**Hand-over after the visit to the conveyor builder**

They make level belt conveyors for gravel and recycling yards. The geared motor beside the frame keeps being hit by loaders, so they want a drum motor: a driven belt pulley with its motor and gearing sealed inside. They would take 1,500 a year.

What it has to do:
- Pull the belt with 2,100 N continuously at 1.6 m/s (1.5 to 1.7 is acceptable), in either direction.
- Start a loaded belt, with 1.5 times that pull.
- Carry 10,000 N of summed belt tension.
- Coasting to a stop is fine.

What it must fit:
- The frames are laid out for a 320 mm pulley. The belt is 500 mm wide and wanders up to 35 mm each way; the pulley must draw it back to the middle.
- The brackets are 650 mm apart inside and 50 mm thick, with 30 mm slots for flatted 40 mm shaft ends that don't turn.
- Outside one bracket there is 100 mm of free length, no wider than the pulley. Outside the other, nothing may project.
- Their hoist allows 150 kg, fluids included.

Supply and surroundings:
- 400 V, three phases, 50 Hz. Some yards have 230 V three-phase, and their own electrician must be able to change over.
- It must tell the conveyor's starter when it overheats.
- Outdoors, dust and hosing, IP55, air up to 40 °C.
- Two shifts a day. Bearings should last 25,000 hours, with no planned service within 8,000 hours.

Our side: we are a mid-sized drive builder with turning, milling, gear cutting, grinding, welding, sheet metal, coil winding and assembly. Regular suppliers cover forging, iron and light-metal casting, stamping, plastics, rubber, heat treatment, extrusion, coating and standard parts.

The designer's answer:

**What the belt asks for**

1. **Power.** 2,100 N at 1.6 m/s is 3.36 kW at the belt. With an estimated gear efficiency of 0.955 the motor must give 3.5 kW, so I take the standard 4 kW.
2. **Speed.** A 320 mm drum needs 95.5 rpm for 1.6 m/s. A four-pole motor runs at about 1,450 rpm, so the reduction is about 15.2.
3. **Loads.** Drum torque is 4,000 × 0.955 / 9.98 rad/s = 383 N m, or about 2,390 N at the belt. I rate the pull slightly lower, at 2,368 N, and size for 11.5 kN of belt tension. A start is estimated at 2.2 times rated torque, 843 N m.

**Getting 15 to 1 back onto the axis**

4. **Two stages.** One internal stage with a 16-tooth pinion and a ring of 198 mm pitch diameter would put the motor 92 mm off the axis. Its casing, 96 mm in radius, would then reach 188 mm, and the shell's inside radius is 151 mm. Two planetary stages would fit, but need several planets with bearings in each.
5. **A countershaft 75 mm below the axis.** A 16/59 pair of module 2 leads down to it, and a 16-tooth pinion drives a 66-tooth ring of module 3. Both stages have 75 mm centres, so motor and drum share one axis. The ratio is 3.69 × 4.125 = 15.21.
6. **The overhung output pinion.** The ring's tooth force is 383 / 0.099 = 3.9 kN. I estimate that the pinion tilts about 2 mrad at rated torque. A 22206 spherical roller bearing beside it follows that tilt, where cylindrical rollers would load up at their ends. Both pinions have crowned flanks.

**A beam that stands still inside a turning drum**

7. **No through shaft.** A fixed 40 mm shaft can't pass the rotor pinion, whose root diameter is 28.2 mm. Instead, solid shaft, gear carrier, gear housing, stator casing, rear flange and hollow shaft are pressed and bolted into one beam. Spigots of 184 mm centre the casing joints, and two dowels locate the carrier.
8. **Shaft ends.** Each bracket carries half the tension and half the weight, 6.3 kN if both pull the same way. At the start of the 40 mm part, 58.5 mm from the bracket's middle, the bored shaft bends at 370 N m / 6,190 mm³ = 60 MPa. C45 carries that bending easily, and the load doesn't rotate. The flats also hold back the drum's torque, up to 843 N m at a start, where the hollow shaft is bored to 17.5 mm and threaded M20; I must still work out that torsion before release.
9. **Drum bearings.** A 6210 locates the drum at the box end. At the gear end belt and tooth forces can add up to about 9.6 kN, so an NU210 sits there; it also lets the drum grow.

**The motor**

10. **Size.** The rotor is 109.3 mm across and 140 mm long, in a 110 mm bore. Rated torque of 26.3 N m asks for about 10 kPa of shear at the gap, which is moderate for an induction motor.
11. **Cage.** It is A380, cast in the rotor's slots. This alloy casts well but conducts less than half as well as pure aluminium. I estimate 5% slip, so the belt runs at about 1.57 m/s at full load.

**Heat out, water and dirt kept out**

12. **Oil.** Round the stator the casing stands about 55 mm from the shell, and still air there would insulate it. So 10.5 litres of oil lie 115 mm deep. Rotor blades dip 14 mm and fling oil over the upper coil ends and rotor bearings; two vanes in the shell throw it against the casing.
13. **Seals.** Each end has two lip seals, an O-ring round the shield and a gasket under the cap. Nine leads leave through a squeezed rubber barrel with a separate hole for each, so oil can't run between them.
14. **Connections.** Six studs and three links let an electrician change from star (400 V) to delta (230 V). A thermal protector on each phase, in series, opens the starter's coil circuit.

**The belt face**

15. The belt face is 586 mm long between the shield lips and tapers from 320 to 317 mm over 200 mm at each end, to centre the belt. In steady running the tensions need a friction of about 0.14 over half a turn, and a start at 1.5 times the pull needs about 0.21. Wet bare steel gives only about 0.1, so a grooved rubber lagging, which handbooks put at 0.25 or more even in mud, fills a recess 490 mm long in the shell. Its 36 grooves take up water and mud, and shed them as the belt lifts off. With the belt 35 mm off centre, 460 of its 500 mm still lie on rubber, and the mean friction is 0.92 × 0.25 + 0.08 × 0.1 = 0.24.
16. The rubber is 4 mm thick at the middle, over a steel wall of 5 mm, in which I estimate less than 30 MPa under the belt. It also holds heat back. If an estimated 1 kW of loss all leaves through its 0.49 m², it adds 1,000 / 0.49 × 0.004 / 0.2 = 41 K. With the belt keeping the surface near 40 °C, the shell is then at about 81 °C. That leaves 49 K from shell to windings before the protectors open at 130 °C, but only 19 K from shell to oil before the 100 °C or so that nitrile seals stand for long. In 40 °C air the surface is itself warmer, which takes from both. These steps are to be worked out first, and only a heat run can show whether both are enough. If not, the cage needs purer aluminium and the seals FKM.
17. Each shield is pressed in 0.09 mm tight and locked by four screws and four spring pins.

**How it is made at 1,500 a year**

- Shell: seamless S235 tube. The vanes are welded in first, then the seats are bored, and the outside is turned with its recess.
- Lagging: raw nitrile rubber, wound into the recess and vulcanised there by the rubber supplier, then ground to the crown and grooved.
- Shields, caps, gear housing and stator casing: sand-cast grey iron. Gear carrier and rear flange: ductile iron, because they grip pressed-in shafts. Gear housing, carrier and rear flange have 1.5° draft and 2.5 mm of stock.
- Laminations: stamped. At 280 a core, 420,000 stator sheets a year justify the die.
- Pinions and input wheel: 16MnCr5, hobbed and case-hardened. Ring gear: 42CrMo4, broached and nitrided.
- Fixed shafts and rotor shaft: C45, turned and ground.
- Terminal box and lid: A356, gravity die cast.
- Film and gaskets: die cut. Bush and lead seal: moulded nitrile.
- Bought: bearings, circlips, lip seals, O-rings, keys, pins, fasteners, magnetic oil plugs, gland, connector strip and protectors.

**Order of assembly**

1. Fit the 6207 in the gear housing, then the balanced rotor, then its pinion.
2. Fit the 6305, slide the countershaft into mesh, and bolt on the carrier with the solid shaft.
3. Wind, lace and varnish the stator, and press it into its casing.
4. Feed the leads through the rear flange and hollow shaft, and bolt the flange on. Slide the motor over the rotor.
5. Bolt the ring gear to its shield, drill and dowel it, and slide the shield on. Fit circlip and cap.
6. Press on the lagged shell and lock it. Add the plug shield and its cap, and lock that end.
7. Squeeze the lead seal, mount and wire the box, leak-test, fill and plug.

**Check against the brief**

I can't release the design until the lagged drum has passed its heat run.

- Pull 2,100 N: met by calculation, rated at 2,368 N, with a friction of 0.24 where 0.14 is needed; the grip on a wet belt is to be tested, and running continuously hangs on the heat run.
- Speed 1.5 to 1.7 m/s: met by calculation, 1.60 at 1,450 rpm and about 1.57 with the estimated slip.
- Either direction: met, with spur teeth and straight grooves; swapping two phases reverses the motor.
- Start at 1.5 times the pull: to be tested, for grip as well as torque; a friction of 0.24 where 0.21 is needed leaves little over, and 2.2 times rated is an estimate. At that torque the motor pulls 5.3 kN, but 0.24 holds only 3.6 kN, so a wet belt slips unless the starter limits the torque; the buyer has to be asked for that.
- Tension 10 kN: met in bending, 60 MPa at 11.5 kN; the shaft ends' torsion is open.
- Diameter 320 mm: met, over the rubber. Wander 35 mm: met, 43 mm each side. Centring: to be tested.
- Brackets: met, 650 mm between them, 40 mm ends with flats 29.8 mm across.
- Free length 100 mm: met, 83 mm to the lid's screw heads. The plugged gland reaches 95 mm from the axis, within the pulley's 160. The other end is flush.
- Mass 150 kg: met, about 116 kg with oil.
- 400 and 230 V, overheating signal: met, with 230 V on each phase in star or delta, and a protector on each.
- IP55 and 40 °C air: to be tested, the heat on a lagged drum.
- Bearings 25,000 h: met in basic rating life only; the effect of hot oil and gear wear is to be worked out once the oil's grade and temperature are known. The rotor's 6207 is the shortest-lived: 1.95 kN against 27 kN at 1,450 rpm gives about 30,000 h.
- Service after 8,000 h: to be tested, the wear of the rubber and the ageing of the oil too; I plan an oil change at 10,000 h, but mineral oil above 80 °C may not last that long, and would then have to give way to synthetic.

Trade-offs, and what they leave open:
- The cage alloy costs speed and adds heat.
- The output pinion's tilt is only estimated; tilt and tooth contact must be calculated before release, for a start too.
- The axis must lie nearly level. At a slope of 5° the oil stands 24 mm lower at the upper drum bearing, which then no longer dips.
- The far lip seals and the lead seal can be reached only with the terminal box off.
- The rubber lagging, without which a wet, muddy belt slips, keeps more heat in the drum.
- The rubber lies flush between two steel bands. As it wears, the bands begin to carry the belt's edges, and the drum has to be lagged again. If the wear test puts that before 8,000 h, a harder-wearing rubber is needed.

design.py (build123d, millimetres) builds the pieces and their assembly, and ends with product, the parts list, where each made piece names the folder of its shop programs. Its other words: bodies: what moves as one, the first standing still; joins: how the copies of a body hold; joints: a tree, each at 0 in the pose drawn; couples: gears, screws, belts and cables; order: each copy with the way it comes from, and how far; show: about six seconds of the product at work; stands: false if it is held, hung or bolted down; mounted: what a wall, door or bench holds; part_of: the larger machine; carries: the load of its use; yearly: how many are made in a year; spec: the ratings, loads, sizes and flows of such a product; drives: what moves each axis; tools: tool points with their payload; harnesses: wires and cables with their ends, holds and runs, cut to length; fills: oil, gas, sand, potting or vacuum in a vessel, not drawn; tolerances: datums, sizes and fits that matter, by piece. Part 1 of 4:

FILE: design.py
"""Conveyor drum motor 320 x 600, 4 kW, 1.6 m/s: an oil-cooled induction motor and two gear stages inside a belt pulley."""

import math
from functools import cache

from build123d import *

# Every piece has its axis along z. Stations are measured along the drum from its middle, plus toward the gear end.

frame_turn = -18
gear_shield_turn = 9
far_lock_turn = 84

# Cut edges that a hand meets are broken at 45 degrees
rim_break, edge_break = 0.5, 0.3  # on turned rims; at holes and flats

# Shell
drum_d, drum_end_d, face_length = 320, 317, 600
crown_length = 200  # each end tapers, to centre the belt
lagging_length, lagging_floor_d, lagging_corner = 490, 312, 1  # rubber fills a recess between the shields' seats, flush with the steel at its ends
lagging_groove_count, lagging_groove_width, lagging_groove_floor_d = 36, 5, 315
tube_d, tube_wall, shell_seat_d, shell_seat_length = 324, 11, 306, 44
shell_mouth_d, shell_lead = 311, 7  # a ramp of 20 degrees that opens wider than the O-ring
shell_bore = tube_d - 2 * tube_wall  # between the seats the tube stays as rolled
vane_count, vane_length, vane_height, vane_foot, vane_slope, vane_end = 2, 240, 25, 16, 30, 9
vane_thickness, vane_bend, vane_corner = 3, 3, 20
axis_height = drum_d / 2

# End shields
lip_d, lip_thickness, lip_chamfer = 316, 7, 1.5
recess_d, recess_floor_d, recess_depth = 294, 288, 29
hub_d, hub_root_d = 130, 132
web_thickness, shield_depth = 8, 48
shield_press, shield_pilot_play = 0.09, 0.12  # H7/r6 in the shell, as the belt's load goes round this seat; the land ahead of the O-ring only guides
gear_pad_bore, gear_pad_depth = 218, 44
hub_back_d, hub_back_depth, hub_shoulder_d = 116, 39, 82
plug_rim_bore, plug_collar_d, plug_boss_d, shield_rib_count, shield_rib_depth = 286, 104, 28, 6, 44
shield_groove_depth, shield_groove_d, shield_groove_width, shield_cord = 35, 300, 5.6, 4
shield_seal_bore = 295  # stretched onto the floor of its groove, so that it cannot sag in front of the shell
fitted_cord = shield_cord * math.sqrt((shield_seal_bore + shield_cord) / (shield_groove_d + shield_cord))
grid_pitch, grid_width, grid_depth, grid_inner_d, grid_outer_d = 8, 1.6, 0.3, 141, 277
gear_bolt_count, gear_bolt_circle, gear_bolt_length = 6, 240, 35
boss_d, boss_height, boss_flank = 25, 1, 45
gear_washer_d, gear_washer_bore, gear_washer_thickness = 22, 10.5, 2
bolt_seal_bore, bolt_seal_cord, bolt_seal_depth = 12, 2, 1.5  # an O-ring round each bolt, sunk in the ring gear, so that the bolts clamp only iron and steel
bolt_seal_d = bolt_seal_bore + 2 * bolt_seal_cord
lock_count, lock_depth, lock_start = 4, 19, 47  # radial screws, with a spring pin midway between each two
lock_screw_d, lock_screw_length, lock_head_d, lock_head_height, lock_head_rim, lock_sink = 6, 25, 11, 3, 0.25, 0.25
lock_pin_d, lock_pin_length = 6, 16
lock_hole_chamfer = 0.5  # inside the shell, where the O-ring slides over the holes
pad_radius, pad_width, pad_height, pad_flank, pad_blend = 143, 26, 4.5, 45, 5  # a pad inside the rim under each nut and pin
pad_stock, pad_seat_depth, pad_seat_corner, pad_seat_fillet = 2.5, 28.5, 4.5, 3  # each pad is milled flat
plug_count, plug_d, plug_pitch, plug_length, plug_head_d, plug_ring_d, plug_ring_thickness = 2, 16, 1.5, 12, 21, 22, 1.5
shell_length = face_length - 2 * lip_thickness

# Hub caps
cap_d, cap_thickness, cap_gasket_thickness, cap_gasket_bore = 129, 9, 2, 90.5
neck_d, neck_root_d, neck_height, neck_bore = 55, 64, 8, 42
cap_screw_count, cap_screw_circle, cap_screw_start, cap_screw_length, cap_thread_depth = 4, 110, 14, 20, 18
cap_counterbore_d, cap_counterbore = 11, 6.3
lip_seal_d, lip_seal_width, lip_seal_floor = 62, 7, 5
cap_relief_d, cap_relief_depth = 80, 4
cap_end_play = 0.3  # to the bearing, so that the screws clamp the gasket
drum_bearing, drum_bearing_depth = (50, 90, 20), 35  # NU210 takes belt and tooth force at the gear end and lets the drum grow; 6210 locates it at the other
bearing_corner = 1
drum_bearing_press, drum_bearing_play = 0.028, 0.017  # the outer rings turn under the belt's load and are tight, N7; the inner ones stand still and slide on, g6
bearing_press = 0.015  # on an inner ring that turns under its load

# Fixed shafts
shaft_d, across_flats, flat_length, bracket_span = 40, 29.8, 50, 650  # the flats lie in the 30 mm slots of the conveyor's brackets
shaft_collar_d, shaft_seat_length, shaft_hub_d, shaft_hub_length = 58, 26.5, 50, 58
shaft_key = (14, 9, 50, 5.5, 3.8)  # DIN 6885: width, height, length, depth in shaft and in hub
lead_bore, funnel_d, funnel_depth, funnel_lip, funnel_blend, box_spigot_length = 14, 30, 22, 2, 10, 4
shoulder_arc = 78  # the shoulder of each flat is broken over this angle, down to its fillet
shaft_press, stub_fillet, centre_depth, keyway_fillet = 0.055, 1, 3.5, 0.5
undercut_width, undercut_depth, undercut_fillet, undercut_ramp = 3, 0.4, 0.6, 15  # for the grinding wheel, at each shoulder of a seat

# Gears: 20 degree spur teeth, 15.21 to 1
pressure_angle, hob_tip, gear_shift = 20, 0.38, 0.3
first_module, rotor_pinion_teeth, wheel_teeth, first_backlash = 2, 16, 59, 0.1  # the backlash comes off each wheel of a pair
second_module, output_pinion_teeth, ring_teeth, second_backlash = 3, 16, 66, 0.14
gear_centres = first_module * (rotor_pinion_teeth + wheel_teeth) / 2
first_ratio, second_ratio = wheel_teeth / rotor_pinion_teeth, ring_teeth / output_pinion_teeth
ring_d, ring_play, ring_width, ring_tip_d, ring_thread_depth = 260, 0.05, 32, 194.6, 20
tooth_chamfer = 1
ring_dowel_angles, ring_dowel_depth = (90, 270), 8  # only the spigot centres the ring; the spring dowels follow when it is bolted down, and back up the bolts
ring_dowel_length = ring_width + ring_dowel_depth
output_pinion_width, output_neck_d, output_neck_length = 35, 38, 2
first_relief, second_relief = 0.04, 0.07  # the countershaft tilts under load, so both pinions' flanks are crowned: full at the free end, and this much lower beside the bearing
wheel_width, wheel_bore, wheel_press, wheel_hub_d, wheel_hub_length = 22, 28, 0.035, 41, 10
wheel_hole_count, wheel_hole_circle, wheel_hole_d = 6, 76, 20
wheel_key = (8, 7, 25, 4, 3.3)  # DIN 6885
spacer_d, spacer_length = 35, 10
roller_bearing, counter_bearing, counter_press = (30, 62, 20), (25, 62, 17), 0.012  # 22206 follows that tilt, and slides in the carrier; 6305, on a k5 seat, locates the shaft
rotor_pinion_width, pinion_neck_d, pinion_neck_length, pinion_shank_d, pinion_shank_length = 26, 26, 3, 20, 56
pinion_press, pinion_end_play, pinion_vent_d = 0.035, 2, 3
pinion_tail_d, pinion_tail_length, pinion_knurl = 16, 20, 0.1  # the tail's straight knurl cuts its own way, at whatever angle it is pressed in
pinion_length = pinion_shank_length + pinion_tail_length
nose_press = 0.01  # k6 under the rotor's bearing, which has C4 clearance: the shank grips right up to its shoulder, and swells this seat by 0.014 more

# Circlips, DIN 471 and 472: thickness, groove diameter, groove width, lug, width, plier hole, gap
drum_clip = (2, 47, 2.15, 6.9, 5.1, 2.5, 6.3)
counter_clip = (1.2, 23.9, 1.3, 4.4, 3, 2, 4.2)
rotor_clip = (1.5, 33, 1.6, 5.6, 3.9, 2.5, 5)
tail_clip = (1.5, 28.6, 1.6, 5, 3.5, 2, 4.2)
bore_clip = (2, 65, 2.15, 7.3, 5.5, 2.5, 8.1)
rotor_bore_clip = (2.5, 75, 2.65, 7.8, 6.4, 3, 9.6)

# The frame's castings
cast_draft, cast_stock, cast_fillet = 1.5, 2.5, 3
flange_d, flange_thickness, spigot_d, spigot_play, spigot_length, spigot_bore = 202, 14, 184, 0.02, 4, 168  # H7/j6
lug_count, lug_circle, lug_d, frame_bolt_length, frame_thread_depth = 4, 208, 24, 30, 19
spot_face_d, spot_face_depth, seat_lead, runner_flat, runner_pad = 30, 2, 1, 102, 36

# Gear housing and carrier
wall_d, wall_thickness, housing_web, housing_parting, gear_vent_d = 152, 8, 9, 6, 16
rotor_boss_d, rotor_shoulder_d, counter_boss_d, counter_shoulder_d, nose_d = 88, 64, 78, 55, 90
drain_d, drain_circle, drain_angles = 10, 112, (-35, 90, 215)
carrier_bolt_circle, carrier_bolt_angles, dowel_angles = 144, (-15, 55, 125, 195), (20, 160)
dowel_d, dowel_length, dowel_press, dowel_depth, dowel_boss_d = 8, 20, 0.02, 11, 18
dowel_slip, dowel_position = 0.03, 0.02  # stock reamers, under size for the housing and over size for the carrier, which slides on
carrier_d, carrier_thickness, carrier_hub_d, clip_edge = 168, 13, 80, 7
rib_angles, rib_thickness, rib_height, rib_reach = (25, 90, 155), 7, 26, 62
set_screw_length, set_screw_depth = 10, shaft_hub_length / 2

# Stator casing
casing_d, casing_end_d, casing_length, casing_shoulder_d, casing_lead_d, casing_step = 192, 198, 250, 176, 182, 4
lug_length, lug_flank, lug_slope, oil_hole_d, oil_hole_offset = 28, 12, 45, 20, 95
chucking_d = 228  # the rear lugs are turned with the stator's seat, and hold the casing true while its gear end is bored
casing_guide_d, casing_guide_length = 180.4, 16  # here the stator still turns freely, until its keyway has found the pin

# Motor: four poles, 36 stator slots and 28 rotor bars
stator_d, stator_bore, stack_length, air_gap, stator_press = 180, 110, 140, 0.35, 0.1
slot_count, tooth_width, slot_mouth, slot_start, slot_centre = 36, 4.4, 3, 56.3, 71
weld_count, weld_notch_d = 6, 6
stator_pin_d, stator_pin_length, stator_pin_angle, stator_pin_reach = 6, 10, 275, 2.5
stator_keyway_width, stator_keyway_depth = 6.5, 3  # punched in the back, behind a tooth
liner_thickness, liner_overhang = 0.25, 5
wedge_thickness, wedge_leg, wedge_bend = 0.35, 4.5, 0.4  # a U of film, whose legs lap inside the liner
bar_count, bar_outer, bar_inner = 28, (50.6, 3), (34, 1.4)  # centre and radius of a bar's two ends
end_ring_d, end_ring_bore, end_ring_length, bar_skew = 108, 50, 6.5, 360 / slot_count
blade_count, blade_circle, blade_width, blade_thickness, blade_height = 8, 82, 18, 4, 17.5  # they dip in the bath, and fling oil over the upper coil ends and the rotor's bearings
peg_circle, peg_width, peg_thickness, peg_stub = 94, 15, 5.5, 3.5  # a flat peg between each two blades; those on the heavy side are milled down, so that no weight can come loose
cage_draft, cage_fillet = 2, 1
rotor_bore, rotor_collar_d, rotor_tail_d, rotor_press = 40, 43, 37, 0.04
rotor_front_bearing, rotor_rear_bearing = (35, 72, 17), (30, 62, 16)  # 6207 locates the rotor; 6206 slides in its seat as the rotor grows
wave_d, wave_bore, wave_thickness, wave_height, wave_count = 61.6, 52.3, 0.7, 2.8, 3  # 5.5 high when free, it preloads both with 120 N

# Rolling elements, diameter and number; all bearings are open, so that oil runs through them
balls = {drum_bearing: (12.7, 10), rotor_front_bearing: (11.1, 9), rotor_rear_bearing: (9.5, 9), counter_bearing: (11.5, 7)}
rollers = {drum_bearing: (10, 18), roller_bearing: (8, 14)}
barrel_length, barrel_angle, barrel_cage_width = 7, 12, 5  # the 22206 has two rows of that number
ball_cage_thickness = 1.6

# Winding: one layer, three slots a pole and phase; U is drawn in first and its coil ends lie outermost, then V, then W
pole_pairs, belt_slots = 2, 3
phase_coils = ((2, 9, 0), (1, 10, 1), (11, 18, 0))  # under each pair of poles: a coil's two slots, and how many coils it arches over
phases = {"U": 3, "V": 9, "W": 15}  # first slot
coil_bore, coil_depth, coil_width, coil_corner, tier_gap = 115, 8.5, 12, 2, 1.5
coil_flare, coil_leg, coil_bend, coil_rise, crossover_d = 10, 1, 2, 11, 3
separator_thickness = 0.4
lacing_width, lacing_thickness, lacing_foot = 2, 0.4, 0.5
protector_size, protector_corner, protector_inset = (15, 6.4, 3.4), 1.2, 0.25
protector_sleeve, protector_overhang = 0.3, 8  # the sleeve runs on over the leads: the creepage from the capsule to the winding
binding_width, binding_thickness = 15, 0.25
joint_sleeve_d, joint_sleeve_bore, joint_sleeve_length, joint_inset, coil_tail_d, coil_tail_bend = 4, 3, 24, 1, 2, 3

# Each protector and each pair of lead joints lies under a stitch of the lacing, above the bath: its angle, and the way round that the leads leave
protector_seats = {"U": (-5, 1), "V": (55, 1), "W": (115, -1)}
joint_seats = {"U": (55, 1), "V": (145, -1), "W": (25, 1)}
lead_hitches = {  # at the next stitch a turn of the lacing takes the leads' pull: angle, radius and the bundle's diameter
    "U hitch": (85, 77, 5.9), "V hitch": (115, 71, 3.6), "W hitch": (55, 65, 4.2), "protector U hitch": (25, 75, 2.3), "protector W hitch": (85, 69, 2.3),
}

# Rear flange
rear_hub_d, rear_hub_length, rear_boss_length, cone_length, cone_wall = 78, 105, 25, 68, 8
window_width, window_radius = 36, 50
lead_hole_d, lead_hole_depth, lead_bush_length, lead_bush_collar_d, lead_bush_collar, bundle_d = 22, 29, 23, 27, 3, 8.2
bush_d, bush_grip, bush_bead_d, bush_slit = lead_hole_d + 0.6, 16, 24, 1.5
earth_post_radius, earth_post_angle, earth_post_d = 75, 45, 14
earth_seat_d, earth_seat_depth = 16, 4  # the seat is sunk, to keep the screw 7 from the sleeved joints on the coil ends

# Terminal box
box_length, box_width, box_drop, box_corner, box_wall, box_draft = 128, 112, 6, 9, 4.5, 2
box_floor, box_height, box_boss_d, box_back, die_stock, die_fillet = 11, 66, 56, 8, 1.5, 2
rubber_thickness, rubber_gap = 2, 1.6  # both gaskets, free and fitted: a recess in the box and spacers under the lid set the gap
box_gasket_d, gasket_recess_d, lid_spacer_d = 26, 28, 8
box_screw_inset, box_pillar_d = 8, 14
gland_d, gland_height, gland_pad_width, gland_pad_height, gland_length, gland_bore = 25, 44, 38, 4, 27, 17
nipple_d, nipple_pitch, nipple_bore, nipple_flats, nipple_head, nipple_grip, nipple_gap = 20, 1.5, 14, 24, 6, 12, 3
seal_nipple_length, seal_nipple_nose, seal_nipple_slot, seal_take_up = 12, 7, (3, 2), 3  # it meets no stop: the rubber alone ends its travel
nipple_seat_d, nipple_relief_d, nipple_relief = 36, 17.7, 3
sleeve_bore, sleeve_d, sleeve_overhang, sleeve_mouth, sleeve_collar_d, sleeve_collar = 11.6, 13.8, 2, 0.9, 17, 2
seal_room_d, thrust_washer_d, thrust_washer_thickness = 17.5, 17, 2
seal_disc_thickness, seal_disc_play, seal_disc_draft, gate_flat = 3.5, 0.3, 1, 0.6
seal_peg_d, seal_peg_height, seal_peg_circle, seal_peg_angle = 2.2, 2.5, 14, 112.5
lead_seal_length, lead_seal_squeeze, lead_seal_press, lead_seal_band, lead_seal_end_d = 10.5, 1.5, 0.4, 3, 14
lead_circle, power_lead_d, protector_lead_d, lead_grip = 9, 2.1, 1.35, 0.2
board_length, board_width, board_thickness, board_height, board_screw_span = 76, 42, 10, 34, 62
stud_pitch, stud_length, stud_pocket, link_width, link_thickness = 20, 20, 4, 11, 1
terminal_ring, terminal_ring_d, terminal_barrel_d, terminal_reach = 0.8, 9.5, 4, 11
pedestal_offset, pedestal_height, pedestal_width, post_d, supply_earth_y = 48, 25, 15, 9, -22
earth_screw_length, earth_thread_depth = 10, 10
lid_thickness, lid_height, lid_screw_length = 4, 12, 25
plate_length, plate_width, plate_thickness, plate_screw_span, plate_thread_depth = 80, 50, 0.6, 70, 4.5
strip_pitch, strip_width, strip_height, strip_tube, strip_bore, strip_screw_offset, strip_screw_length, ferrule_d = 8, 16.5, 13, 4.4, 2.8, 4.2, 6.7, 1.3
strip_crown, strip_screw_point = 3.4, 0.6

# Metric fasteners: clearance hole, pitch, across flats of the hexagon
clearance = {3: 3.4, 4: 4.5, 5: 5.5, 6: 6.6, 10: 11}
pitch = {2.5: 0.45, 3: 0.5, 4: 0.7, 5: 0.8, 6: 1, 10: 1.5}
spanner = {5: 8, 6: 10, 10: 16}
spring_washers = {5: (5.1, 9.2, 1.2), 6: (6.1, 11.8, 1.6), 10: (10.2, 18.1, 2.2)}  # DIN 127 B: bore, outside, thickness
nut_height, thin_nut_height, washer_thickness = {5: 4.7, 6: 5.2}, 2.5, 1

# Stations
face_z = face_length / 2
casing_z = casing_length / 2
drum_bearing_z = face_z - drum_bearing_depth
ring_z = face_z - gear_pad_depth - ring_width
output_pinion_z = ring_z - 1
roller_bearing_z = output_pinion_z - output_neck_length - roller_bearing[2]
carrier_z = roller_bearing_z - clip_edge
carrier_hub_z = drum_bearing_z - 10
wheel_z = roller_bearing_z - wheel_hub_length - wheel_width
counter_bearing_z = wheel_z - spacer_length - counter_bearing[2]
housing_web_z = wheel_z - 4
rotor_pinion_z = wheel_z - (rotor_pinion_width - wheel_width) / 2
rotor_nose_z = rotor_pinion_z - pinion_neck_length
rotor_front_z = rotor_nose_z - 5 - rotor_front_bearing[2]
rotor_rear_z = -(casing_z - rear_boss_length + clip_edge)
rear_hub_z = casing_z + rear_hub_length
slot_end_z = stack_length / 2 + liner_overhang
tier_z = slot_end_z + coil_flare
low_coil_z = tier_z + coil_leg + coil_bend + coil_width
coil_end_z = low_coil_z + coil_rise
box_z = bracket_span / 2 + flat_length

ABOVE = (Align.CENTER, Align.CENTER, Align.MIN)
BELOW = (Align.CENTER, Align.CENTER, Align.MAX)


def tan(degrees):
    return math.tan(math.radians(degrees))


def polar(radius, degrees, z=0):
    return Vector(radius * math.cos(math.radians(degrees)), radius * math.sin(math.radians(degrees)), z)


def spaced(count, start=0):
    return [start + 360 * k / count for k in range(count)]


def radial(radius, degrees, z=0):
    """A place on a cylinder, with z pointing outward and x along the drum."""
    return Location(Plane(polar(radius, degrees, z), x_dir=(0, 0, 1), z_dir=polar(1, degrees)))


def outline(*corners, plane=Plane.XY):
    """A sketch through corners (u, v), or (u, v, radius) where one is rounded."""
    with BuildSketch(plane) as sketch:
        with BuildLine():
            Polyline(*[c[:2] for c in corners], close=True)
        make_face()
        for u, v, *radius in corners:
            if radius:
                fillet(sketch.vertices().sort_by_distance((u, v, 0))[0], radius[0])
    return sketch.sketch


def half_section(*corners):
    """Half the section of a round piece, through corners (r, z)."""
    return outline(*corners, plane=Plane.XZ)


def ring(outside, bore, height):
    with BuildPart() as piece:
        with BuildSketch():
            Circle(outside / 2)
            Circle(bore / 2, mode=Mode.SUBTRACT)
        extrude(amount=height)
    return piece.part


def drilled(d, depth, thread=0, thread_depth=0, point=118):
    """The room of a blind hole below z = 0, with the drill's point and, if tapped, the thread at its major diameter."""
    mouth = [(thread / 2, 0), (thread / 2, -thread_depth), (d / 2, -thread_depth)] if thread else [(d / 2, 0)]
    with BuildPart() as room:
        revolve(half_section((0, 0), *mouth, (d / 2, -depth), (0, -depth - d / 2 / tan(point / 2))), Axis.Z)
    return room.part


def tapped(d, depth):
    return drilled(round(d - pitch[d], 1), depth + 3 * pitch[d], d, depth)


def centre_hole(z, inward):
    """Corners of a 60 degree centre hole in the end face at z, from its point to its mouth."""
    return [(0, z + inward * centre_depth), (centre_depth * tan(30), z)]


def undercut(radius, z, way):
    """Corners from a seat of that radius, which lies on that side of z, to its shoulder at z."""
    floor = radius - undercut_depth
    return [(radius, z + way * undercut_width), (floor, z + way * (undercut_width - undercut_depth / tan(undercut_ramp))), (floor, z, undercut_fillet)]


def boss(d, height, angle=cast_draft):
    """A cast boss on z = 0, d across at its top."""
    with BuildPart() as piece:
        Cone(d / 2 + height * tan(angle), d / 2, height, align=ABOVE)
    return piece.part


def drafted(plan, start, end, angle=cast_draft):
    """A sketch on z = 0, extruded from the height start to the height end, toward which it narrows."""
    base, solids = Plane((0, 0, start), z_dir=(0, 0, end - start)), []
    for face in plan.faces():
        with BuildPart() as piece:
            extrude(face.moved(Pos(0, 0, start)), abs(end - start), dir=base.z_dir)
            draft(piece.faces().filter_by(Axis.Z, reverse=True), base, angle)
        solids.append(piece.part)
    return solids


def shaft_keyway(key, shaft, z):
    """The room of a closed keyway on the +x side of a shaft, centred at z."""
    width, height, length, depth, _ = key
    with BuildPart() as room:
        with BuildSketch(Plane(radial(shaft / 2 - depth, 0, z))):
            SlotOverall(length, width)
        extrude(amount=height)
        fillet(room.faces().sort_by(Axis.X)[0].edges(), keyway_fillet)
    return room.part


def hub_keyway(key, bore):
    """The section of a broached keyway on the +x side of a bore."""
    half, reach = key[0] / 2, bore / 2 + key[4]
    return outline((0, -half), (reach, -half, keyway_fillet), (reach, half, keyway_fillet), (0, half))


def tip_diameter(module, teeth, shift):
    return module * (teeth + 2 + 2 * shift)


def involute_angle(module, teeth, shift, thinning, radius):
    """Half the angle of a tooth at that radius, in degrees."""
    pressure, pitch_radius = math.radians(pressure_angle), module * teeth / 2
    local = math.acos(min(1, pitch_radius * math.cos(pressure) / radius))
    thickness = module * (math.pi / 2 + 2 * shift * math.tan(pressure)) - thinning
    return math.degrees(thickness / (2 * pitch_radius) + math.tan(pressure) - pressure - math.tan(local) + local)


def hobbed_flank(module, teeth, shift, backlash):
    """Radius and half angle along a flank: the fillet that the hob's tip leaves, then the involute."""
    pitch_radius, tip = module * teeth / 2, hob_tip * module
    depth = (1.25 - shift) * module - tip
    offset = module * (math.pi / 4 - 1.25 * tan(pressure_angle)) + backlash / 2 - tip * tan(45 - pressure_angle / 2)
    flank = []
    for slope in (90, 70, 50, 35, 26, pressure_angle):
        roll = depth / tan(slope)
        cut = Vector(roll, pitch_radius - depth) + polar(tip, -slope)
        flank.append((cut.length, 180 / teeth - math.degrees(math.atan2(cut.X, cut.Y) - (roll - offset) / pitch_radius)))
    start, end = flank[-1][0], tip_diameter(module, teeth, shift) / 2
    radii = [start + (end - start) * k / 6 for k in range(1, 7)]
    return flank + [(radius, involute_angle(module, teeth, shift, backlash, radius)) for radius in radii]


def ring_flank():
    """Radius and half angle along the flank of a space between the ring gear's teeth."""
    start, end = ring_tip_d / 2, second_module * (ring_teeth / 2 + 1.25 + gear_shift)
    radii = [start + (end - start) * k / 5 for k in range(6)]
    return [(radius, involute_angle(second_module, ring_teeth, gear_shift, -second_backlash, radius)) for radius in radii]


def toothed(teeth, flank, z=0):
    """A sketch of a wheel with that flank; a tooth points along +x."""
    (root, root_angle), (tip, tip_angle) = flank[0], flank[-1]
    edges = []
    for turn in spaced(teeth):
        edges += [
            Edge.make_spline([polar(radius, turn - angle, z) for radius, angle in flank]),
            Edge.make_three_point_arc(polar(tip, turn - tip_angle, z), polar(tip, turn, z), polar(tip, turn + tip_angle, z)),
            Edge.make_spline([polar(radius, turn + angle, z) for radius, angle in reversed(flank)]),
            Edge.make_three_point_arc(polar(root, turn + root_angle, z), polar(root, turn + 180 / teeth, z), polar(root, turn + 360 / teeth - root_angle, z)),
        ]
    return Face(Wire(edges))


# The drum


def shell_radius(z):
    return drum_d / 2 - (drum_d - drum_end_d) / 2 * max(0, abs(z) - shell_length / 2 + crown_length) / crown_length


lagging_edge = [(lagging_floor_d / 2, lagging_length / 2, lagging_corner), (shell_radius(lagging_length / 2), lagging_length / 2)]  # one end of the recess
lock_z = face_z - lock_depth
lock_radius, lock_sink_d = shell_radius(lock_z), lock_head_d + 2 * (lock_head_rim + lock_sink)
lock_screws = [radial(lock_radius, angle, z) for z, start in ((lock_z, gear_shield_turn + lock_start), (-lock_z, far_lock_turn)) for angle in spaced(lock_count, start)]
lock_pins = [Rot(0, 0, 180 / lock_count) * place for place in lock_screws]
lock_mouths = {d: [place * Location((0, 0, shell_seat_d / 2 - lock_radius), (180, 0, 0)) for place in places] for d, places in ((clearance[lock_screw_d], lock_screws), (lock_pin_d, lock_pins))}


def make_shell():
    end, seat, bore = shell_length / 2, shell_seat_d / 2, shell_bore / 2
    half = [*lagging_edge, (drum_end_d / 2, end - 0.5), (drum_end_d / 2 - 0.5, end), (shell_mouth_d / 2, end), (seat, end - shell_lead), (seat, end - shell_seat_length), (bore, end - shell_seat_length - 2)]
    with BuildPart() as shell:
        revolve(half_section(*half, *[(r, -z, *radius) for r, z, *radius in reversed(half)]), Axis.Z)
        with Locations(*lock_screws):
            CounterSinkHole(clearance[lock_screw_d] / 2, lock_sink_d / 2, 10, 90)
        with Locations(*lock_pins):
            CounterSinkHole(lock_pin_d / 2, lock_pin_d / 2 + edge_break, 10, 90)
        for d, places in lock_mouths.items():
            with Locations(*places):
                CounterSinkHole(d / 2, d / 2 + lock_hole_chamfer, 2 * lock_hole_chamfer, 90)
    return shell.part


def make_lagging():
    """Rubber in the shell's recess, ground to the crown; its grooves run along the drum, so that it grips alike both ways."""
    half = [*lagging_edge, (drum_d / 2, shell_length / 2 - crown_length)]
    with BuildPart() as lagging:
        revolve(half_section(*half, *[(r, -z, *radius) for r, z, *radius in reversed(half)]), Axis.Z)
        with PolarLocations(lagging_groove_floor_d / 2, lagging_groove_count, 180 / lagging_groove_count):
            Box(drum_d - lagging_groove_floor_d, lagging_groove_width, face_length, align=(Align.MIN, Align.CENTER, Align.CENTER), mode=Mode.SUBTRACT)
    return lagging.part


def make_oil_vane():
    """An angle that ploughs the bath and throws it against the casing; its foot lies on z = 0."""
    end, toe, back = vane_length / 2, -vane_foot / 2, vane_foot / 2 + vane_bend + vane_thickness
    front, crest = back - vane_thickness, end - vane_slope
    with BuildPart() as vane:
        extrude(outline((toe, 0), (back, 0, vane_bend + vane_thickness), (back, vane_height), (front, vane_height), (front, vane_thickness, vane_bend), (toe, vane_thickness), plane=Plane.YZ), end, both=True)
        side = half_section((-end, 0), (end, 0), (end, vane_end), (crest, vane_height, vane_corner), (-crest, vane_height, vane_corner), (-end, vane_end))
        extrude(side, back, both=True, mode=Mode.INTERSECT)
    return vane.part


web_back = -recess_depth - web_thickness
gear_bolt_holes = [polar(gear_bolt_circle / 2, angle, boss_height - recess_depth) for angle in spaced(gear_bolt_count)]
plug_holes = [polar(gear_bolt_circle / 2, angle, boss_height - recess_depth) for angle in spaced(plug_count)]
ring_dowels = [polar(gear_bolt_circle / 2, angle) for angle in ring_dowel_angles]
gear_shield_back = [  # the ring gear's seat
    (ring_d / 2 + 0.5, -shield_depth), (ring_d / 2, 0.5 - shield_depth), (ring_d / 2, -gear_pad_depth), (gear_pad_bore / 2, -gear_pad_depth), (gear_pad_bore / 2 - 4, web_back, 5),
    (hub_back_d / 2 + 4, web_back), (hub_back_d / 2, -hub_back_depth), (hub_shoulder_d / 2, -hub_back_depth),
]
plug_shield_back = [(plug_rim_bore / 2 + 0.5, -shield_depth), (plug_rim_bore / 2, web_back), (plug_collar_d / 2 + 0.5, web_back), (plug_collar_d / 2, -shield_depth), (hub_shoulder_d / 2, -shield_depth)]
shield_breaks = [  # chamfers where the turned face meets the cast walls of recess and hub
    [(r - side, 1), (r + 2 * side, -2), (r + 2 * side, 1)] for r, side in ((recess_d / 2 + rim_break, -1), (hub_d / 2 - rim_break, 1))
]


def shield_grid(bosses):
    """The chequer of vee grooves that is cast into the web: one solid for each groove."""
    grooves, lines = [], 2 * int(grid_outer_d / 2 / grid_pitch)
    for side in (Plane.XZ, Plane.YZ):
        with BuildPart() as family:
            with BuildSketch(side):
                with Locations((0, -recess_depth)), GridLocations(grid_pitch, 1, lines, 1):
                    Polygon((0, -grid_depth), (grid_width, grid_depth), (-grid_width, grid_depth), align=None)
            extrude(amount=grid_outer_d, both=True)
            with BuildSketch():
                Circle(grid_outer_d / 2)
                Circle(grid_inner_d / 2, mode=Mode.SUBTRACT)
                with Locations(*[(place.X, place.Y) for place in bosses]):
                    Circle(boss_d / 2 + 1, mode=Mode.SUBTRACT)
            extrude(amount=-shield_depth, mode=Mode.INTERSECT)
        grooves += family.solids()
    return grooves


def shield_section(back):
    """Origin in the outer face; the shield lies below it. The corners of its back run from the rim to the hub."""
    spigot, pilot = (shell_seat_d + shield_press) / 2, (shell_seat_d - shield_pilot_play) / 2
    bearing, groove = (drum_bearing[1] - drum_bearing_press) / 2, shield_groove_d / 2
    return half_section(
        (bearing, -1), (bearing + 1, 0), (hub_d / 2, 0), (hub_root_d / 2, -recess_depth, 4), (recess_floor_d / 2, -recess_depth, 5), (recess_d / 2, 0),
        (lip_d / 2 - lip_chamfer, 0), (lip_d / 2, -lip_chamfer), (lip_d / 2, 0.5 - lip_thickness), (lip_d / 2 - 0.5, -lip_thickness), (spigot, -lip_thickness),
        (spigot, -shield_groove_depth), (groove, -shield_groove_depth), (groove, -shield_groove_depth - shield_groove_width), (pilot, -shield_groove_depth - shield_groove_width),
        (pilot, 2 - shield_depth), (pilot - 1, -shield_depth), *back, (hub_shoulder_d / 2, -drum_bearing_depth), (bearing, -drum_bearing_depth),
    )


def lock_pad():
    """One pad as cast, on +x: round about its hole, straight down to the web, leaning with the draft, and blended into its stretch of the rim."""
    height, back, stretch = pad_stock + pad_height - 1, shield_groove_d / 2, 90 / lock_count
    top = pad_width / 2 - pad_stock * tan(pad_flank)
    foot = top + height * tan(pad_flank)
    wall = half_section((recess_floor_d / 2 + 0.1, -recess_depth), (back, -recess_depth), (back, 0), (recess_d / 2 + 0.1, 0))
    with BuildPart() as mound:
        Cone(top, foot, height, align=ABOVE, rotation=(0, 0, 180))
        extrude(outline((-top, 0), (top, 0), (foot, height), (-foot, height), plane=Plane.YZ), -recess_depth)
    with BuildPart() as pad:
        with Locations(radial(pad_radius - pad_stock, 0, -lock_depth) * Rot(0, -2 * cast_draft, 0)):
            add(mound.part)
        split(bisect_by=Plane.XY.offset(-recess_depth))
        revolve(wall.rotate(Axis.Z, -stretch / 2), Axis.Z, stretch)
        fillet(inside_corners(pad), pad_blend)
    return pad.part


def shield_casting(section, bosses, stock=0):
    """A revolved section with the pads in its rim and the bosses on its web."""
    height = boss_height + stock
    with BuildPart() as casting:
        revolve(section, Axis.Z)
        with PolarLocations(0, 2 * lock_count, lock_start):
            add(lock_pad())
        with Locations(*[place - (0, 0, boss_height) for place in bosses]):
            add(boss(boss_d - 2 * height * tan(boss_flank), height, boss_flank))
    return casting.part


def ribbed(blank):
    """The plug shield's back with ribs from collar to rim, and a boss behind each plug."""
    with BuildSketch() as plan:
        with PolarLocations((plug_rim_bore + plug_collar_d) / 4, shield_rib_count, 180 / shield_rib_count):
            Rectangle((plug_rim_bore - plug_collar_d) / 2 + 4, rib_thickness)
        with PolarLocations(gear_bolt_circle / 2, plug_count):
            Circle(plug_boss_d / 2)
    with BuildPart() as casting:
        add(blank)
        add(drafted(plan.sketch, web_back, -shield_rib_depth))
        behind = casting.edges().filter_by_position(Axis.Z, -shield_rib_depth - 0.01, web_back + 0.01)
        fillet(inside_corners(casting, [edge for edge in behind if (edge @ 0.5).project_to_plane(Plane.XY).length < shield_groove_d / 2 - 1]), cast_fillet)
    return casting.part


def shield_cuts():
    """What is machined in either shield after facing: the face's chamfers, the cap's threads, the pads' seats, and the holes of screws and pins."""
    with BuildPart() as cuts:
        for section in shield_breaks:
            revolve(half_section(*section), Axis.Z)
        with Locations(*[polar(cap_screw_circle / 2, angle) for angle in spaced(cap_screw_count, cap_screw_start)]):
            add(tapped(6, cap_thread_depth))
        with BuildSketch():
            with PolarLocations(pad_radius - pad_seat_corner - 0.5, 2 * lock_count, lock_start):
                RectangleRounded(2 * pad_seat_corner + 1, pad_width + 2 * pad_seat_corner, pad_seat_corner)
        extrude(amount=-pad_seat_depth)
        fillet(level(cuts, -pad_seat_depth), pad_seat_fillet)
        for d, start in ((clearance[lock_screw_d], lock_start), (lock_pin_d, lock_start + 180 / lock_count)):
            with Locations(*[radial(pad_radius - 1, angle, -lock_depth) for angle in spaced(lock_count, start)]):
                Cylinder(d / 2, lock_pin_length, align=ABOVE)
    return cuts.part


def make_gear_shield():
    with BuildPart() as shield:
        add(shield_casting(shield_section(gear_shield_back), gear_bolt_holes))
        add(shield_cuts(), mode=Mode.SUBTRACT)
        with Locations(*gear_bolt_holes):
            Hole(clearance[10] / 2, shield_depth)
        with Locations(*[Location(place - (0, 0, gear_pad_depth), (180, 0, 0)) for place in ring_dowels]):
            add(drilled(dowel_d, ring_dowel_depth + 0.5), mode=Mode.SUBTRACT)
        add(shield_grid(gear_bolt_holes), mode=Mode.SUBTRACT, clean=False)
    return shield.part


def make_plug_shield():
    with BuildPart() as shield:
        add(ribbed(shield_casting(shield_section(plug_shield_back), plug_holes)))
        add(shield_cuts(), mode=Mode.SUBTRACT)
        with Locations(*plug_holes):
            Hole(plug_d / 2, shield_depth)  # M16 x 1.5
        add(shield_grid(plug_holes), mode=Mode.SUBTRACT, clean=False)
    return shield.part


def make_hub_cap():
    """Origin in the face that lies on the gasket."""
    top, spigot = cap_thickness + neck_height, drum_bearing[1] / 2 - 0.04
    foot = drum_bearing[2] - drum_bearing_depth - cap_gasket_thickness + cap_end_play
    with BuildPart() as cap:
        revolve(half_section(
            (neck_bore / 2, top - 0.5), (neck_bore / 2 + 0.5, top), (neck_d / 2, top, 1.5), (neck_root_d / 2, cap_thickness, 9), (cap_d / 2 - 0.5, cap_thickness), (cap_d / 2, cap_thickness - 0.5),
            (cap_d / 2, rim_break), (cap_d / 2 - rim_break, 0), (spigot, 0), (spigot, foot + 1), (spigot - 1, foot), (cap_relief_d / 2, foot), (cap_relief_d / 2, foot + cap_relief_depth),
            (lip_seal_d / 2 + 0.5, foot + cap_relief_depth), (lip_seal_d / 2, foot + cap_relief_depth + 1.5), (lip_seal_d / 2, lip_seal_floor), (neck_bore / 2, lip_seal_floor),
        ), Axis.Z)
        with Locations(*[polar(cap_screw_circle / 2, angle, cap_thickness) for angle in spaced(cap_screw_count)]):
            CounterBoreHole(clearance[6] / 2, cap_counterbore_d / 2, cap_counterbore, cap_thickness)
            CounterSinkHole(cap_counterbore_d / 2, cap_counterbore_d / 2 + edge_break, cap_counterbore, 90)
    return cap.part


def make_cap_gasket():
    with BuildPart() as gasket:
        with BuildSketch():
            Circle(hub_d / 2)
            Circle(cap_gasket_bore / 2, mode=Mode.SUBTRACT)
            with PolarLocations(cap_screw_circle / 2, cap_screw_count):
                Circle(clearance[6] / 2, mode=Mode.SUBTRACT)
        extrude(amount=cap_gasket_thickness)
    return gasket.part


# The fixed shafts


def fixed_shaft(collar_length, extra=0):
    """Origin in the shoulder of the drum bearing; the flats face along x."""
    flats, seat, hub, stub = bracket_span / 2 - drum_bearing_z, (drum_bearing[0] - drum_bearing_play) / 2, (shaft_hub_d + shaft_press) / 2, shaft_d / 2
    tip, foot, clip = flats + flat_length + extra, -collar_length - shaft_hub_length, drum_bearing[2]
    with BuildPart() as shaft:
        revolve(half_section(
            (0, foot), (hub - 1, foot), (hub, foot + 3), *undercut(hub, -collar_length, -1), (shaft_collar_d / 2, -collar_length), (shaft_collar_d / 2, 0), *reversed(undercut(seat, 0, 1)),
            (seat, clip), (drum_clip[1] / 2, clip), (drum_clip[1] / 2, clip + drum_clip[2]), (seat, clip + drum_clip[2]),
            (seat, shaft_seat_length - 1), (seat - 1, shaft_seat_length), (stub, shaft_seat_length, stub_fillet), (stub, tip - 1), (stub - 0.5, tip), (0, tip),
        ), Axis.Z)
        for side in (-1, 1):
            flat, beside = side * across_flats / 2, side * shaft_d
            extrude(half_section((flat, flats, stub_fillet), (beside, flats), (beside, tip), (flat, tip)), shaft_d, both=True, mode=Mode.SUBTRACT)
            extrude(half_section((flat - side * edge_break, tip), (flat, tip - edge_break), (flat, tip)), shaft_d, both=True, mode=Mode.SUBTRACT)
            corner = half_section((stub - edge_break, flats), (stub + edge_break, flats - 2 * edge_break), (stub + edge_break, flats))
            revolve(corner.rotate(Axis.Z, 90 - 90 * side - shoulder_arc / 2), Axis.Z, shoulder_arc, mode=Mode.SUBTRACT)
        add(shaft_keyway(shaft_key, shaft_hub_d, foot + shaft_hub_length / 2), mode=Mode.SUBTRACT)
    return shaft.part


def make_solid_shaft():
    return fixed_shaft(drum_bearing_z - carrier_hub_z)


hollow_foot, hollow_tip = rear_hub_z - shaft_hub_length - drum_bearing_z, box_z + box_spigot_length - drum_bearing_z
seal_nipple_depth = nipple_grip + nipple_gap
nipple_thread_depth = seal_nipple_depth + seal_nipple_length + seal_take_up
nipple_core_d, nipple_core_depth = nipple_d - nipple_pitch, nipple_thread_depth + 2 * nipple_pitch
seal_room_depth = seal_nipple_depth + seal_nipple_length + seal_nipple_nose + thrust_washer_thickness + lead_seal_length + 2 * seal_disc_thickness


def make_hollow_shaft():
    """The leads enter by a rounded funnel, and leave through their seal and the two nipples; the seal passes clear of the thread."""
    thread_end, core_end, floor = [hollow_tip - depth for depth in (nipple_thread_depth, nipple_core_depth, seal_room_depth)]
    with BuildPart() as shaft:
        add(fixed_shaft(drum_bearing_z - rear_hub_z, box_spigot_length))
        revolve(half_section(
            (0, hollow_foot - 1), (funnel_d / 2 + funnel_lip, hollow_foot - 1), (funnel_d / 2 + funnel_lip, hollow_foot), (funnel_d / 2, hollow_foot, funnel_lip),
            (lead_bore / 2, hollow_foot + funnel_depth, funnel_blend), (lead_bore / 2, floor), (seal_room_d / 2, floor), (seal_room_d / 2, core_end - seat_lead),
            (nipple_core_d / 2, core_end), (nipple_core_d / 2, thread_end), (nipple_d / 2, thread_end), (nipple_d / 2, hollow_tip), (0, hollow_tip),
        ), Axis.Z, mode=Mode.SUBTRACT)
    return shaft.part


# The gears


def lead_thinning(relief, share):
    """What the crown takes off the thickness of a pinion's teeth, at that share of their width from the bearing's side."""
    return 2 * relief * (1 - share) ** 2 / math.cos(math.radians(pressure_angle))


def chamfered_teeth(module, teeth, shift, backlash, z, width, relief=0):
    """A hobbed wheel on z, with the ends of its teeth chamfered so that they find their mesh."""
    corner, top = tip_diameter(module, teeth, shift) / 2 - tooth_chamfer, z + width
    beyond = 2 * tooth_chamfer
    with BuildPart() as wheel:
        if relief:
            loft([toothed(teeth, hobbed_flank(module, teeth, shift, backlash + lead_thinning(relief, share)), z + share * width) for share in (0, 0.5, 1)])
        else:
            extrude(toothed(teeth, hobbed_flank(module, teeth, shift, backlash), z), width, dir=(0, 0, 1))
        revolve(half_section((0, z), (corner, z), (corner + beyond, z + beyond), (corner + beyond, top - beyond), (corner, top), (0, top)), Axis.Z, mode=Mode.INTERSECT)
    return wheel.part


def make_ring_gear():
    rim, mouth = (ring_d - ring_play) / 2, ring_tip_d / 2 + tooth_chamfer
    with BuildPart() as gear:
        revolve(half_section((mouth, 0), (rim - 1, 0), (rim, 1), (rim, ring_width - 1), (rim - 1, ring_width), (mouth - ring_width, ring_width)), Axis.Z)
        extrude(toothed(ring_teeth, ring_flank()), ring_width, dir=(0, 0, 1), mode=Mode.SUBTRACT)
        with Locations(*[polar(gear_bolt_circle / 2, angle, ring_width) for angle in spaced(gear_bolt_count)]):
            add(tapped(10, ring_thread_depth), mode=Mode.SUBTRACT)  # blind, so that no oil creeps along the bolts
            Hole(bolt_seal_d / 2, bolt_seal_depth)
        with Locations(*[place + (0, 0, ring_width) for place in ring_dowels]):
            Hole(dowel_d / 2)
    return gear.part


counter_seats = [  # diameter, free end, shoulder: of the ball bearing, the wheel and the roller bearing
    (counter_bearing[0] + counter_press, counter_bearing_z - 5 - output_pinion_z, wheel_z + 0.5 - output_pinion_z),
    (wheel_bore + wheel_press, wheel_z + 0.5 - output_pinion_z, roller_bearing_z + 0.5 - output_pinion_z),
    (roller_bearing[0] + bearing_press, roller_bearing_z + 0.5 - output_pinion_z, -output_neck_length),
]
wheel_key_z = (wheel_z + roller_bearing_z) / 2


def make_output_pinion():
    """Origin under the teeth; the countershaft runs down from there."""
    (ball, foot, wheel_foot), (wheel, _, wheel_top), (roller, _, neck_z) = [(d / 2, *ends) for d, *ends in counter_seats]
    clip, groove, neck = counter_bearing_z - output_pinion_z, counter_clip[1] / 2, output_neck_d / 2
    with BuildPart() as pinion:
        revolve(half_section(
            *centre_hole(foot, 1), (ball - 1, foot), (ball, foot + 1), (ball, clip - counter_clip[2]), (groove, clip - counter_clip[2]), (groove, clip), (ball, clip),
            *undercut(ball, wheel_foot, -1), (wheel, wheel_foot), *undercut(wheel, wheel_top, -1), (roller, wheel_top), *undercut(roller, neck_z, -1),
            (neck, neck_z), (neck, 0, 1), (neck + 1.5, 0), (0, 1),
        ), Axis.Z)
        add(chamfered_teeth(second_module, output_pinion_teeth, gear_shift, second_backlash, 0, output_pinion_width, second_relief))
        add(shaft_keyway(wheel_key, wheel_bore, wheel_key_z - output_pinion_z), mode=Mode.SUBTRACT)
    return pinion.part


def make_input_wheel():
    height = wheel_width + wheel_hub_length
    with BuildPart() as wheel:
        add(chamfered_teeth(first_module, wheel_teeth, -gear_shift, first_backlash, 0, wheel_width))
        revolve(half_section((0, wheel_width), (wheel_hub_d / 2 + 2, wheel_width), (wheel_hub_d / 2, wheel_width, 1), (wheel_hub_d / 2, height - 0.5), (wheel_hub_d / 2 - 0.5, height), (0, height)), Axis.Z)
        with PolarLocations(wheel_hole_circle / 2, wheel_hole_count, 180 / wheel_hole_count):
            Hole(wheel_hole_d / 2)
        with Locations((0, 0, height)):
            CounterSinkHole(wheel_bore / 2, wheel_bore / 2 + seat_lead, counter_sink_angle=90)
        extrude(hub_keyway(wheel_key, wheel_bore), height, dir=(0, 0, 1), mode=Mode.SUBTRACT)
    return wheel.part


def make_wheel_spacer():
    return ring(spacer_d, counter_bearing[0] + 0.1, spacer_length)


def make_rotor_pinion():
    """Origin in the shoulder that sits on the rotor shaft's nose."""
    tail, shank, neck = (pinion_tail_d + pinion_knurl) / 2, (pinion_shank_d + pinion_press) / 2, pinion_neck_d / 2
    with BuildPart() as pinion:
        revolve(half_section(
            *centre_hole(-pinion_length, 1), (tail - 0.6, -pinion_length), (tail, 1.5 - pinion_length), (tail, -pinion_shank_length, 0.8),
            (shank - 0.6, -pinion_shank_length), (shank, 2 - pinion_shank_length),
            *undercut(shank, 0, -1), (neck, 0), (neck, pinion_neck_length, 0.8), (neck + 1, pinion_neck_length), (0, pinion_neck_length + 1),
        ), Axis.Z)
        add(chamfered_teeth(first_module, rotor_pinion_teeth, gear_shift, first_backlash, pinion_neck_length, rotor_pinion_width, first_relief))
    return pinion.part


# The frame that stands still inside the drum

counter_axis = Vector(0, -gear_centres)
lug_angles = spaced(lug_count, 180 / lug_count)
carrier_bolts = [polar(carrier_bolt_circle / 2, angle) for angle in carrier_bolt_angles]
dowels = [polar(carrier_bolt_circle / 2, angle) for angle in dowel_angles]
lugs = [polar(lug_circle / 2, angle) for angle in lug_angles]
drains = [polar(drain_circle / 2, angle) for angle in drain_angles]
housing_top, housing_boss = carrier_z - casing_z, housing_web_z - casing_z
housing_seats = [(Vector(), rotor_front_z - casing_z, rotor_front_bearing, rotor_bore_clip, rotor_shoulder_d), (counter_axis, counter_bearing_z - casing_z, counter_bearing, bore_clip, counter_shoulder_d)]
gear_vent = radial(wall_d / 2, 90, wheel_z + wheel_width / 2 - casing_z)


def kinks(sketch):
    """The corners of a sketch's outline that are still sharp."""
    ends = [(edge @ t, edge % t) for edge in sketch.edges() for t in (0, 1)]
    ways = {vertex: [way for end, way in ends if (end - Vector(vertex)).length < 1e-4] for vertex in sketch.vertices()}
    return [vertex for vertex, (a, b) in ways.items() if a.cross(b).length > 0.01]


def inside_corners(casting, edges=None, hollow=True):
    """The sharp hollow edges of a casting, or those among the given ones; on the shape of a room they aren't hollow."""
    faces, found = [(face, set(face.edges())) for face in casting.faces()], []
    for edge in edges or casting.edges():
        point = edge @ 0.5
        normals = [face.normal_at(point) for face, rim in faces if edge in rim]
        if len(normals) == 2 and normals[0].dot(normals[1]) < 0.95 and casting.part.is_inside(point + (normals[0] - normals[1]) * 0.05) == hollow:
            found.append(edge)
    return found


def level(casting, z):
    return casting.edges().filter_by(Plane.XY).filter_by_position(Axis.Z, z - 0.01, z + 0.01)


def eared_flange(parting, nose=False):
    """A cast flange with ears for the casing's bolts, drafted from the parting; with a nose for the countershaft's boss and a pad for the runner."""
    with BuildSketch() as plan:
        Circle(flange_d / 2)
        with Locations(*lugs):
            Circle(lug_d / 2)
        if nose:
            with Locations(counter_axis):
                Circle(nose_d / 2)
        fillet(kinks(plan), 2 * cast_fillet)
        if nose:
            with Locations((runner_flat + cast_stock, 0)):
                Trapezoid(2 * runner_pad, runner_pad / 2, 45, rotation=-90, align=(Align.CENTER, Align.MAX))
    with BuildPart() as flange:
        add(drafted(plan.sketch, parting, flange_thickness))
        if parting > -cast_stock:
            add(drafted(plan.sketch, parting, -cast_stock))
    return flange.part


def flange_cuts():
    """What is machined off such a flange: its face, its spigot, and the bolts' holes and seats."""
    spigot, below = (spigot_d - spigot_play) / 2, -spigot_length - 2 * cast_stock
    inner = earth_post_radius - earth_post_d
    with BuildPart() as cuts:
        revolve(half_section((inner, below), (inner, -spigot_length), (spigot - 0.5, -spigot_length), (spigot, 0.5 - spigot_length), (spigot, 0), (flange_d, 0), (flange_d, below)), Axis.Z)
        with Locations(*lugs):
            add(bolt_seat(flange_thickness))
    return cuts.part

def bolt_seat(thickness):
    """The room of an M10 clearance hole through a cast plate on z = 0, with its spot face."""
    seat = thickness - spot_face_depth
    with BuildPart() as room:
        revolve(half_section((0, -1), (clearance[10] / 2, -1), (clearance[10] / 2, seat), (spot_face_d / 2, seat), (spot_face_d / 2, thickness + 10), (0, thickness + 10)), Axis.Z)
    return room.part


def bearing_seat(bearing, clip, shoulder_d, reach):
    """The room of a bearing on z = 0 that goes in from below: relieved mouth, lead-in, circlip groove, seat, shoulder, and a bore up to reach."""
    seat, groove, width = bearing[1] / 2, clip[1] / 2, bearing[2]
    with BuildPart() as room:
        revolve(half_section(
            (0, -rear_boss_length), (seat + seat_lead, -rear_boss_length), (seat + seat_lead, -clip_edge), (seat, seat_lead - clip_edge), (seat, -clip[2]), (groove, -clip[2]), (groove, 0), (seat, 0),
            (seat, width), (shoulder_d / 2, width), (shoulder_d / 2, reach), (0, reach),
        ), Axis.Z)
    return room.part


def cast_hole(d, parting, bottom, top):
    """The room of a hole that is cast with stock for a bore of d, narrowest at the parting."""
    r, lean = d / 2 - cast_stock - (top - parting) * tan(cast_draft), tan(cast_draft)
    with BuildPart() as room:
        revolve(half_section((0, bottom), (r + (parting - bottom) * lean, bottom), (r, parting), (r + (top - parting) * lean, top), (0, top)), Axis.Z)
    return room.part


def hub_cuts(top):
    """What is machined in the hub of a fixed shaft: its face, the bore with lead-in and keyway, and the M10 set screw over the key."""
    bore = shaft_hub_d / 2
    with BuildPart() as cuts:
        revolve(half_section((0, -cast_stock), (bore, -cast_stock), (bore, top - seat_lead), (bore + seat_lead, top), (shaft_hub_d, top), (shaft_hub_d, top + 2 * cast_stock), (0, top + 2 * cast_stock)), Axis.Z)
        with BuildSketch(Plane.XY.offset(-cast_stock)):
            add(hub_keyway(shaft_key, shaft_hub_d))
        extrude(amount=top + 2 * cast_stock)
        with Locations(radial(0, 0, top - set_screw_depth)):
            Cylinder(5, shaft_hub_d, align=ABOVE)
    return cuts.part


@cache
def housing_casting():
    """A plate that closes the motor, two bearing bosses, and a horseshoe wall round the pinion that carries the gear carrier."""
    top, floor = housing_top + cast_stock, flange_thickness - housing_web
    grow, spigot_end = (top - flange_thickness) * tan(cast_draft), -spigot_length - cast_stock
    bosses = ((lug_d, carrier_bolts), (dowel_boss_d, dowels), (counter_boss_d, [counter_axis]))
    with BuildSketch() as wall:
        Circle(wall_d / 2 + grow)
        for d, places in bosses:
            with Locations(*places):
                Circle(d / 2 + grow)
        fillet(kinks(wall), 2 * cast_fillet)
    with BuildSketch() as pockets:
        Circle(wall_d / 2 - wall_thickness)
        for d, places in (*bosses, (rotor_boss_d, [Vector()])):
            with Locations(*places):
                Circle(d / 2, mode=Mode.SUBTRACT)
        for angle in dowel_angles:
            Rectangle(wall_d, rib_thickness - 2, rotation=angle, align=(Align.MIN, Align.CENTER), mode=Mode.SUBTRACT)
        fillet(kinks(pockets), 5)
    with BuildSketch() as gap:
        with Locations((0, carrier_bolts[0].Y)):
            Rectangle(flange_d, flange_d, align=(Align.CENTER, Align.MAX))
        with Locations(*carrier_bolts):
            Circle(lug_d / 2 + 0.5, mode=Mode.SUBTRACT)
    with BuildPart() as wheel_room:
        add(drafted(gap.sketch, top, housing_boss))
        fillet(level(wheel_room, housing_boss).filter_by(GeomType.CIRCLE), cast_fillet)
    with BuildPart() as casting:
        add(eared_flange(housing_parting, nose=True))
        add(drafted(wall.sketch, flange_thickness, top))
        add(drafted(pockets.sketch, top, flange_thickness), mode=Mode.SUBTRACT)
        fillet(inside_corners(casting, level(casting, flange_thickness)), cast_fillet)
        revolve(half_section((0, housing_boss), (rotor_boss_d / 2 + 4, housing_boss, cast_fillet), (wall_d / 2 - wall_thickness - 10, top), (0, top)), Axis.Z, mode=Mode.SUBTRACT)
        add(wheel_room.part, mode=Mode.SUBTRACT)
        revolve(half_section((spigot_bore / 2 - 2, 0), (spigot_bore / 2 - 2, spigot_end), (spigot_d / 2 + cast_stock, spigot_end), (spigot_d / 2 + cast_stock + 2, -cast_stock, cast_fillet), (flange_d / 2 - 1, -cast_stock), (flange_d / 2 - 1, 0)), Axis.Z)
        revolve(half_section((0, spigot_end), (spigot_bore / 2, spigot_end), (spigot_bore / 2 - 1, floor, 4), (0, floor)), Axis.Z, mode=Mode.SUBTRACT)
        for centre, _, _, _, shoulder_d in housing_seats:
            with Locations(centre):
                add(cast_hole(shoulder_d, housing_parting, spigot_end, housing_boss), mode=Mode.SUBTRACT)
    return casting.part


def make_gear_housing():
    """Origin in the face that lies on the stator casing. Both bearings go in from that side, so that their seats are bored with the spigot."""
    with BuildPart() as housing:
        add(housing_casting())
        split(bisect_by=Plane.XY.offset(housing_top), keep=Keep.BOTTOM)
        split(bisect_by=Plane.YZ.offset(runner_flat), keep=Keep.BOTTOM)
        add(flange_cuts(), mode=Mode.SUBTRACT)
        for centre, z, bearing, clip, shoulder_d in housing_seats:
            with Locations(centre + (0, 0, z)):
                add(bearing_seat(bearing, clip, shoulder_d, housing_boss - z), mode=Mode.SUBTRACT)
        with Locations(*drains):  # oil passes between the gears' room and the motor's
            Hole(drain_d / 2, 2 * flange_thickness)
        with Locations(gear_vent):  # vents the gears' room, where the wheel dips and carries oil up to the pinion
            Cylinder(gear_vent_d / 2, 3 * wall_thickness, mode=Mode.SUBTRACT)
        with Locations((0, 0, housing_top)):
            with Locations(*carrier_bolts):
                add(tapped(10, frame_thread_depth), mode=Mode.SUBTRACT)
            with Locations(*dowels):
                add(drilled(dowel_d - dowel_press, dowel_depth, point=140), mode=Mode.SUBTRACT)
    return housing.part


carrier_top, carrier_boss = carrier_hub_z - carrier_z, clip_edge + roller_bearing[2]


@cache
def carrier_casting():
    """A pear-shaped plate with the solid shaft's ribbed hub and the boss of the countershaft's roller bearing."""
    top, plate, nose = carrier_top + cast_stock, carrier_d / 2, nose_d / 2
    slant = math.degrees(math.acos((plate - nose) / gear_centres))
    with BuildPart() as casting:
        with BuildSketch(Plane.XY.offset(-cast_stock)):
            Circle(plate)
            with Locations(counter_axis):
                Circle(nose)
            Polygon(polar(plate, -90 - slant), counter_axis + polar(nose, -90 - slant), counter_axis + polar(nose, slant - 90), polar(plate, slant - 90), align=None)
        extrude(amount=carrier_thickness + cast_stock, taper=cast_draft)
        with Locations((0, 0, carrier_thickness)):
            add(boss(carrier_hub_d, top - carrier_thickness).rotate(Axis.Z, -90))
            with Locations(counter_axis):
                add(boss(counter_boss_d, carrier_boss - carrier_thickness).rotate(Axis.Z, 90))
        with BuildPart() as ribs:
            with BuildSketch(Plane.XY.offset(carrier_thickness)):
                for angle in rib_angles:
                    with Locations(polar((rib_reach + carrier_hub_d / 4) / 2, angle)):
                        SlotOverall(rib_reach - carrier_hub_d / 4, rib_thickness + 2, rotation=angle)
            extrude(amount=rib_height + 5, taper=cast_draft)
            revolve(half_section((0, 0), (rib_reach + 1, 0), (rib_reach + 1, carrier_thickness + 5), (carrier_hub_d / 2, carrier_thickness + rib_height), (0, carrier_thickness + rib_height)), Axis.Z, mode=Mode.INTERSECT)
        fillet(inside_corners(casting), cast_fillet)
        for centre, d, height in ((Vector(), shaft_hub_d, top), (counter_axis, roller_bearing[1], carrier_boss)):
            with Locations(centre):
                add(cast_hole(d, -cast_stock, -2 * cast_stock, height), mode=Mode.SUBTRACT)
    return casting.part
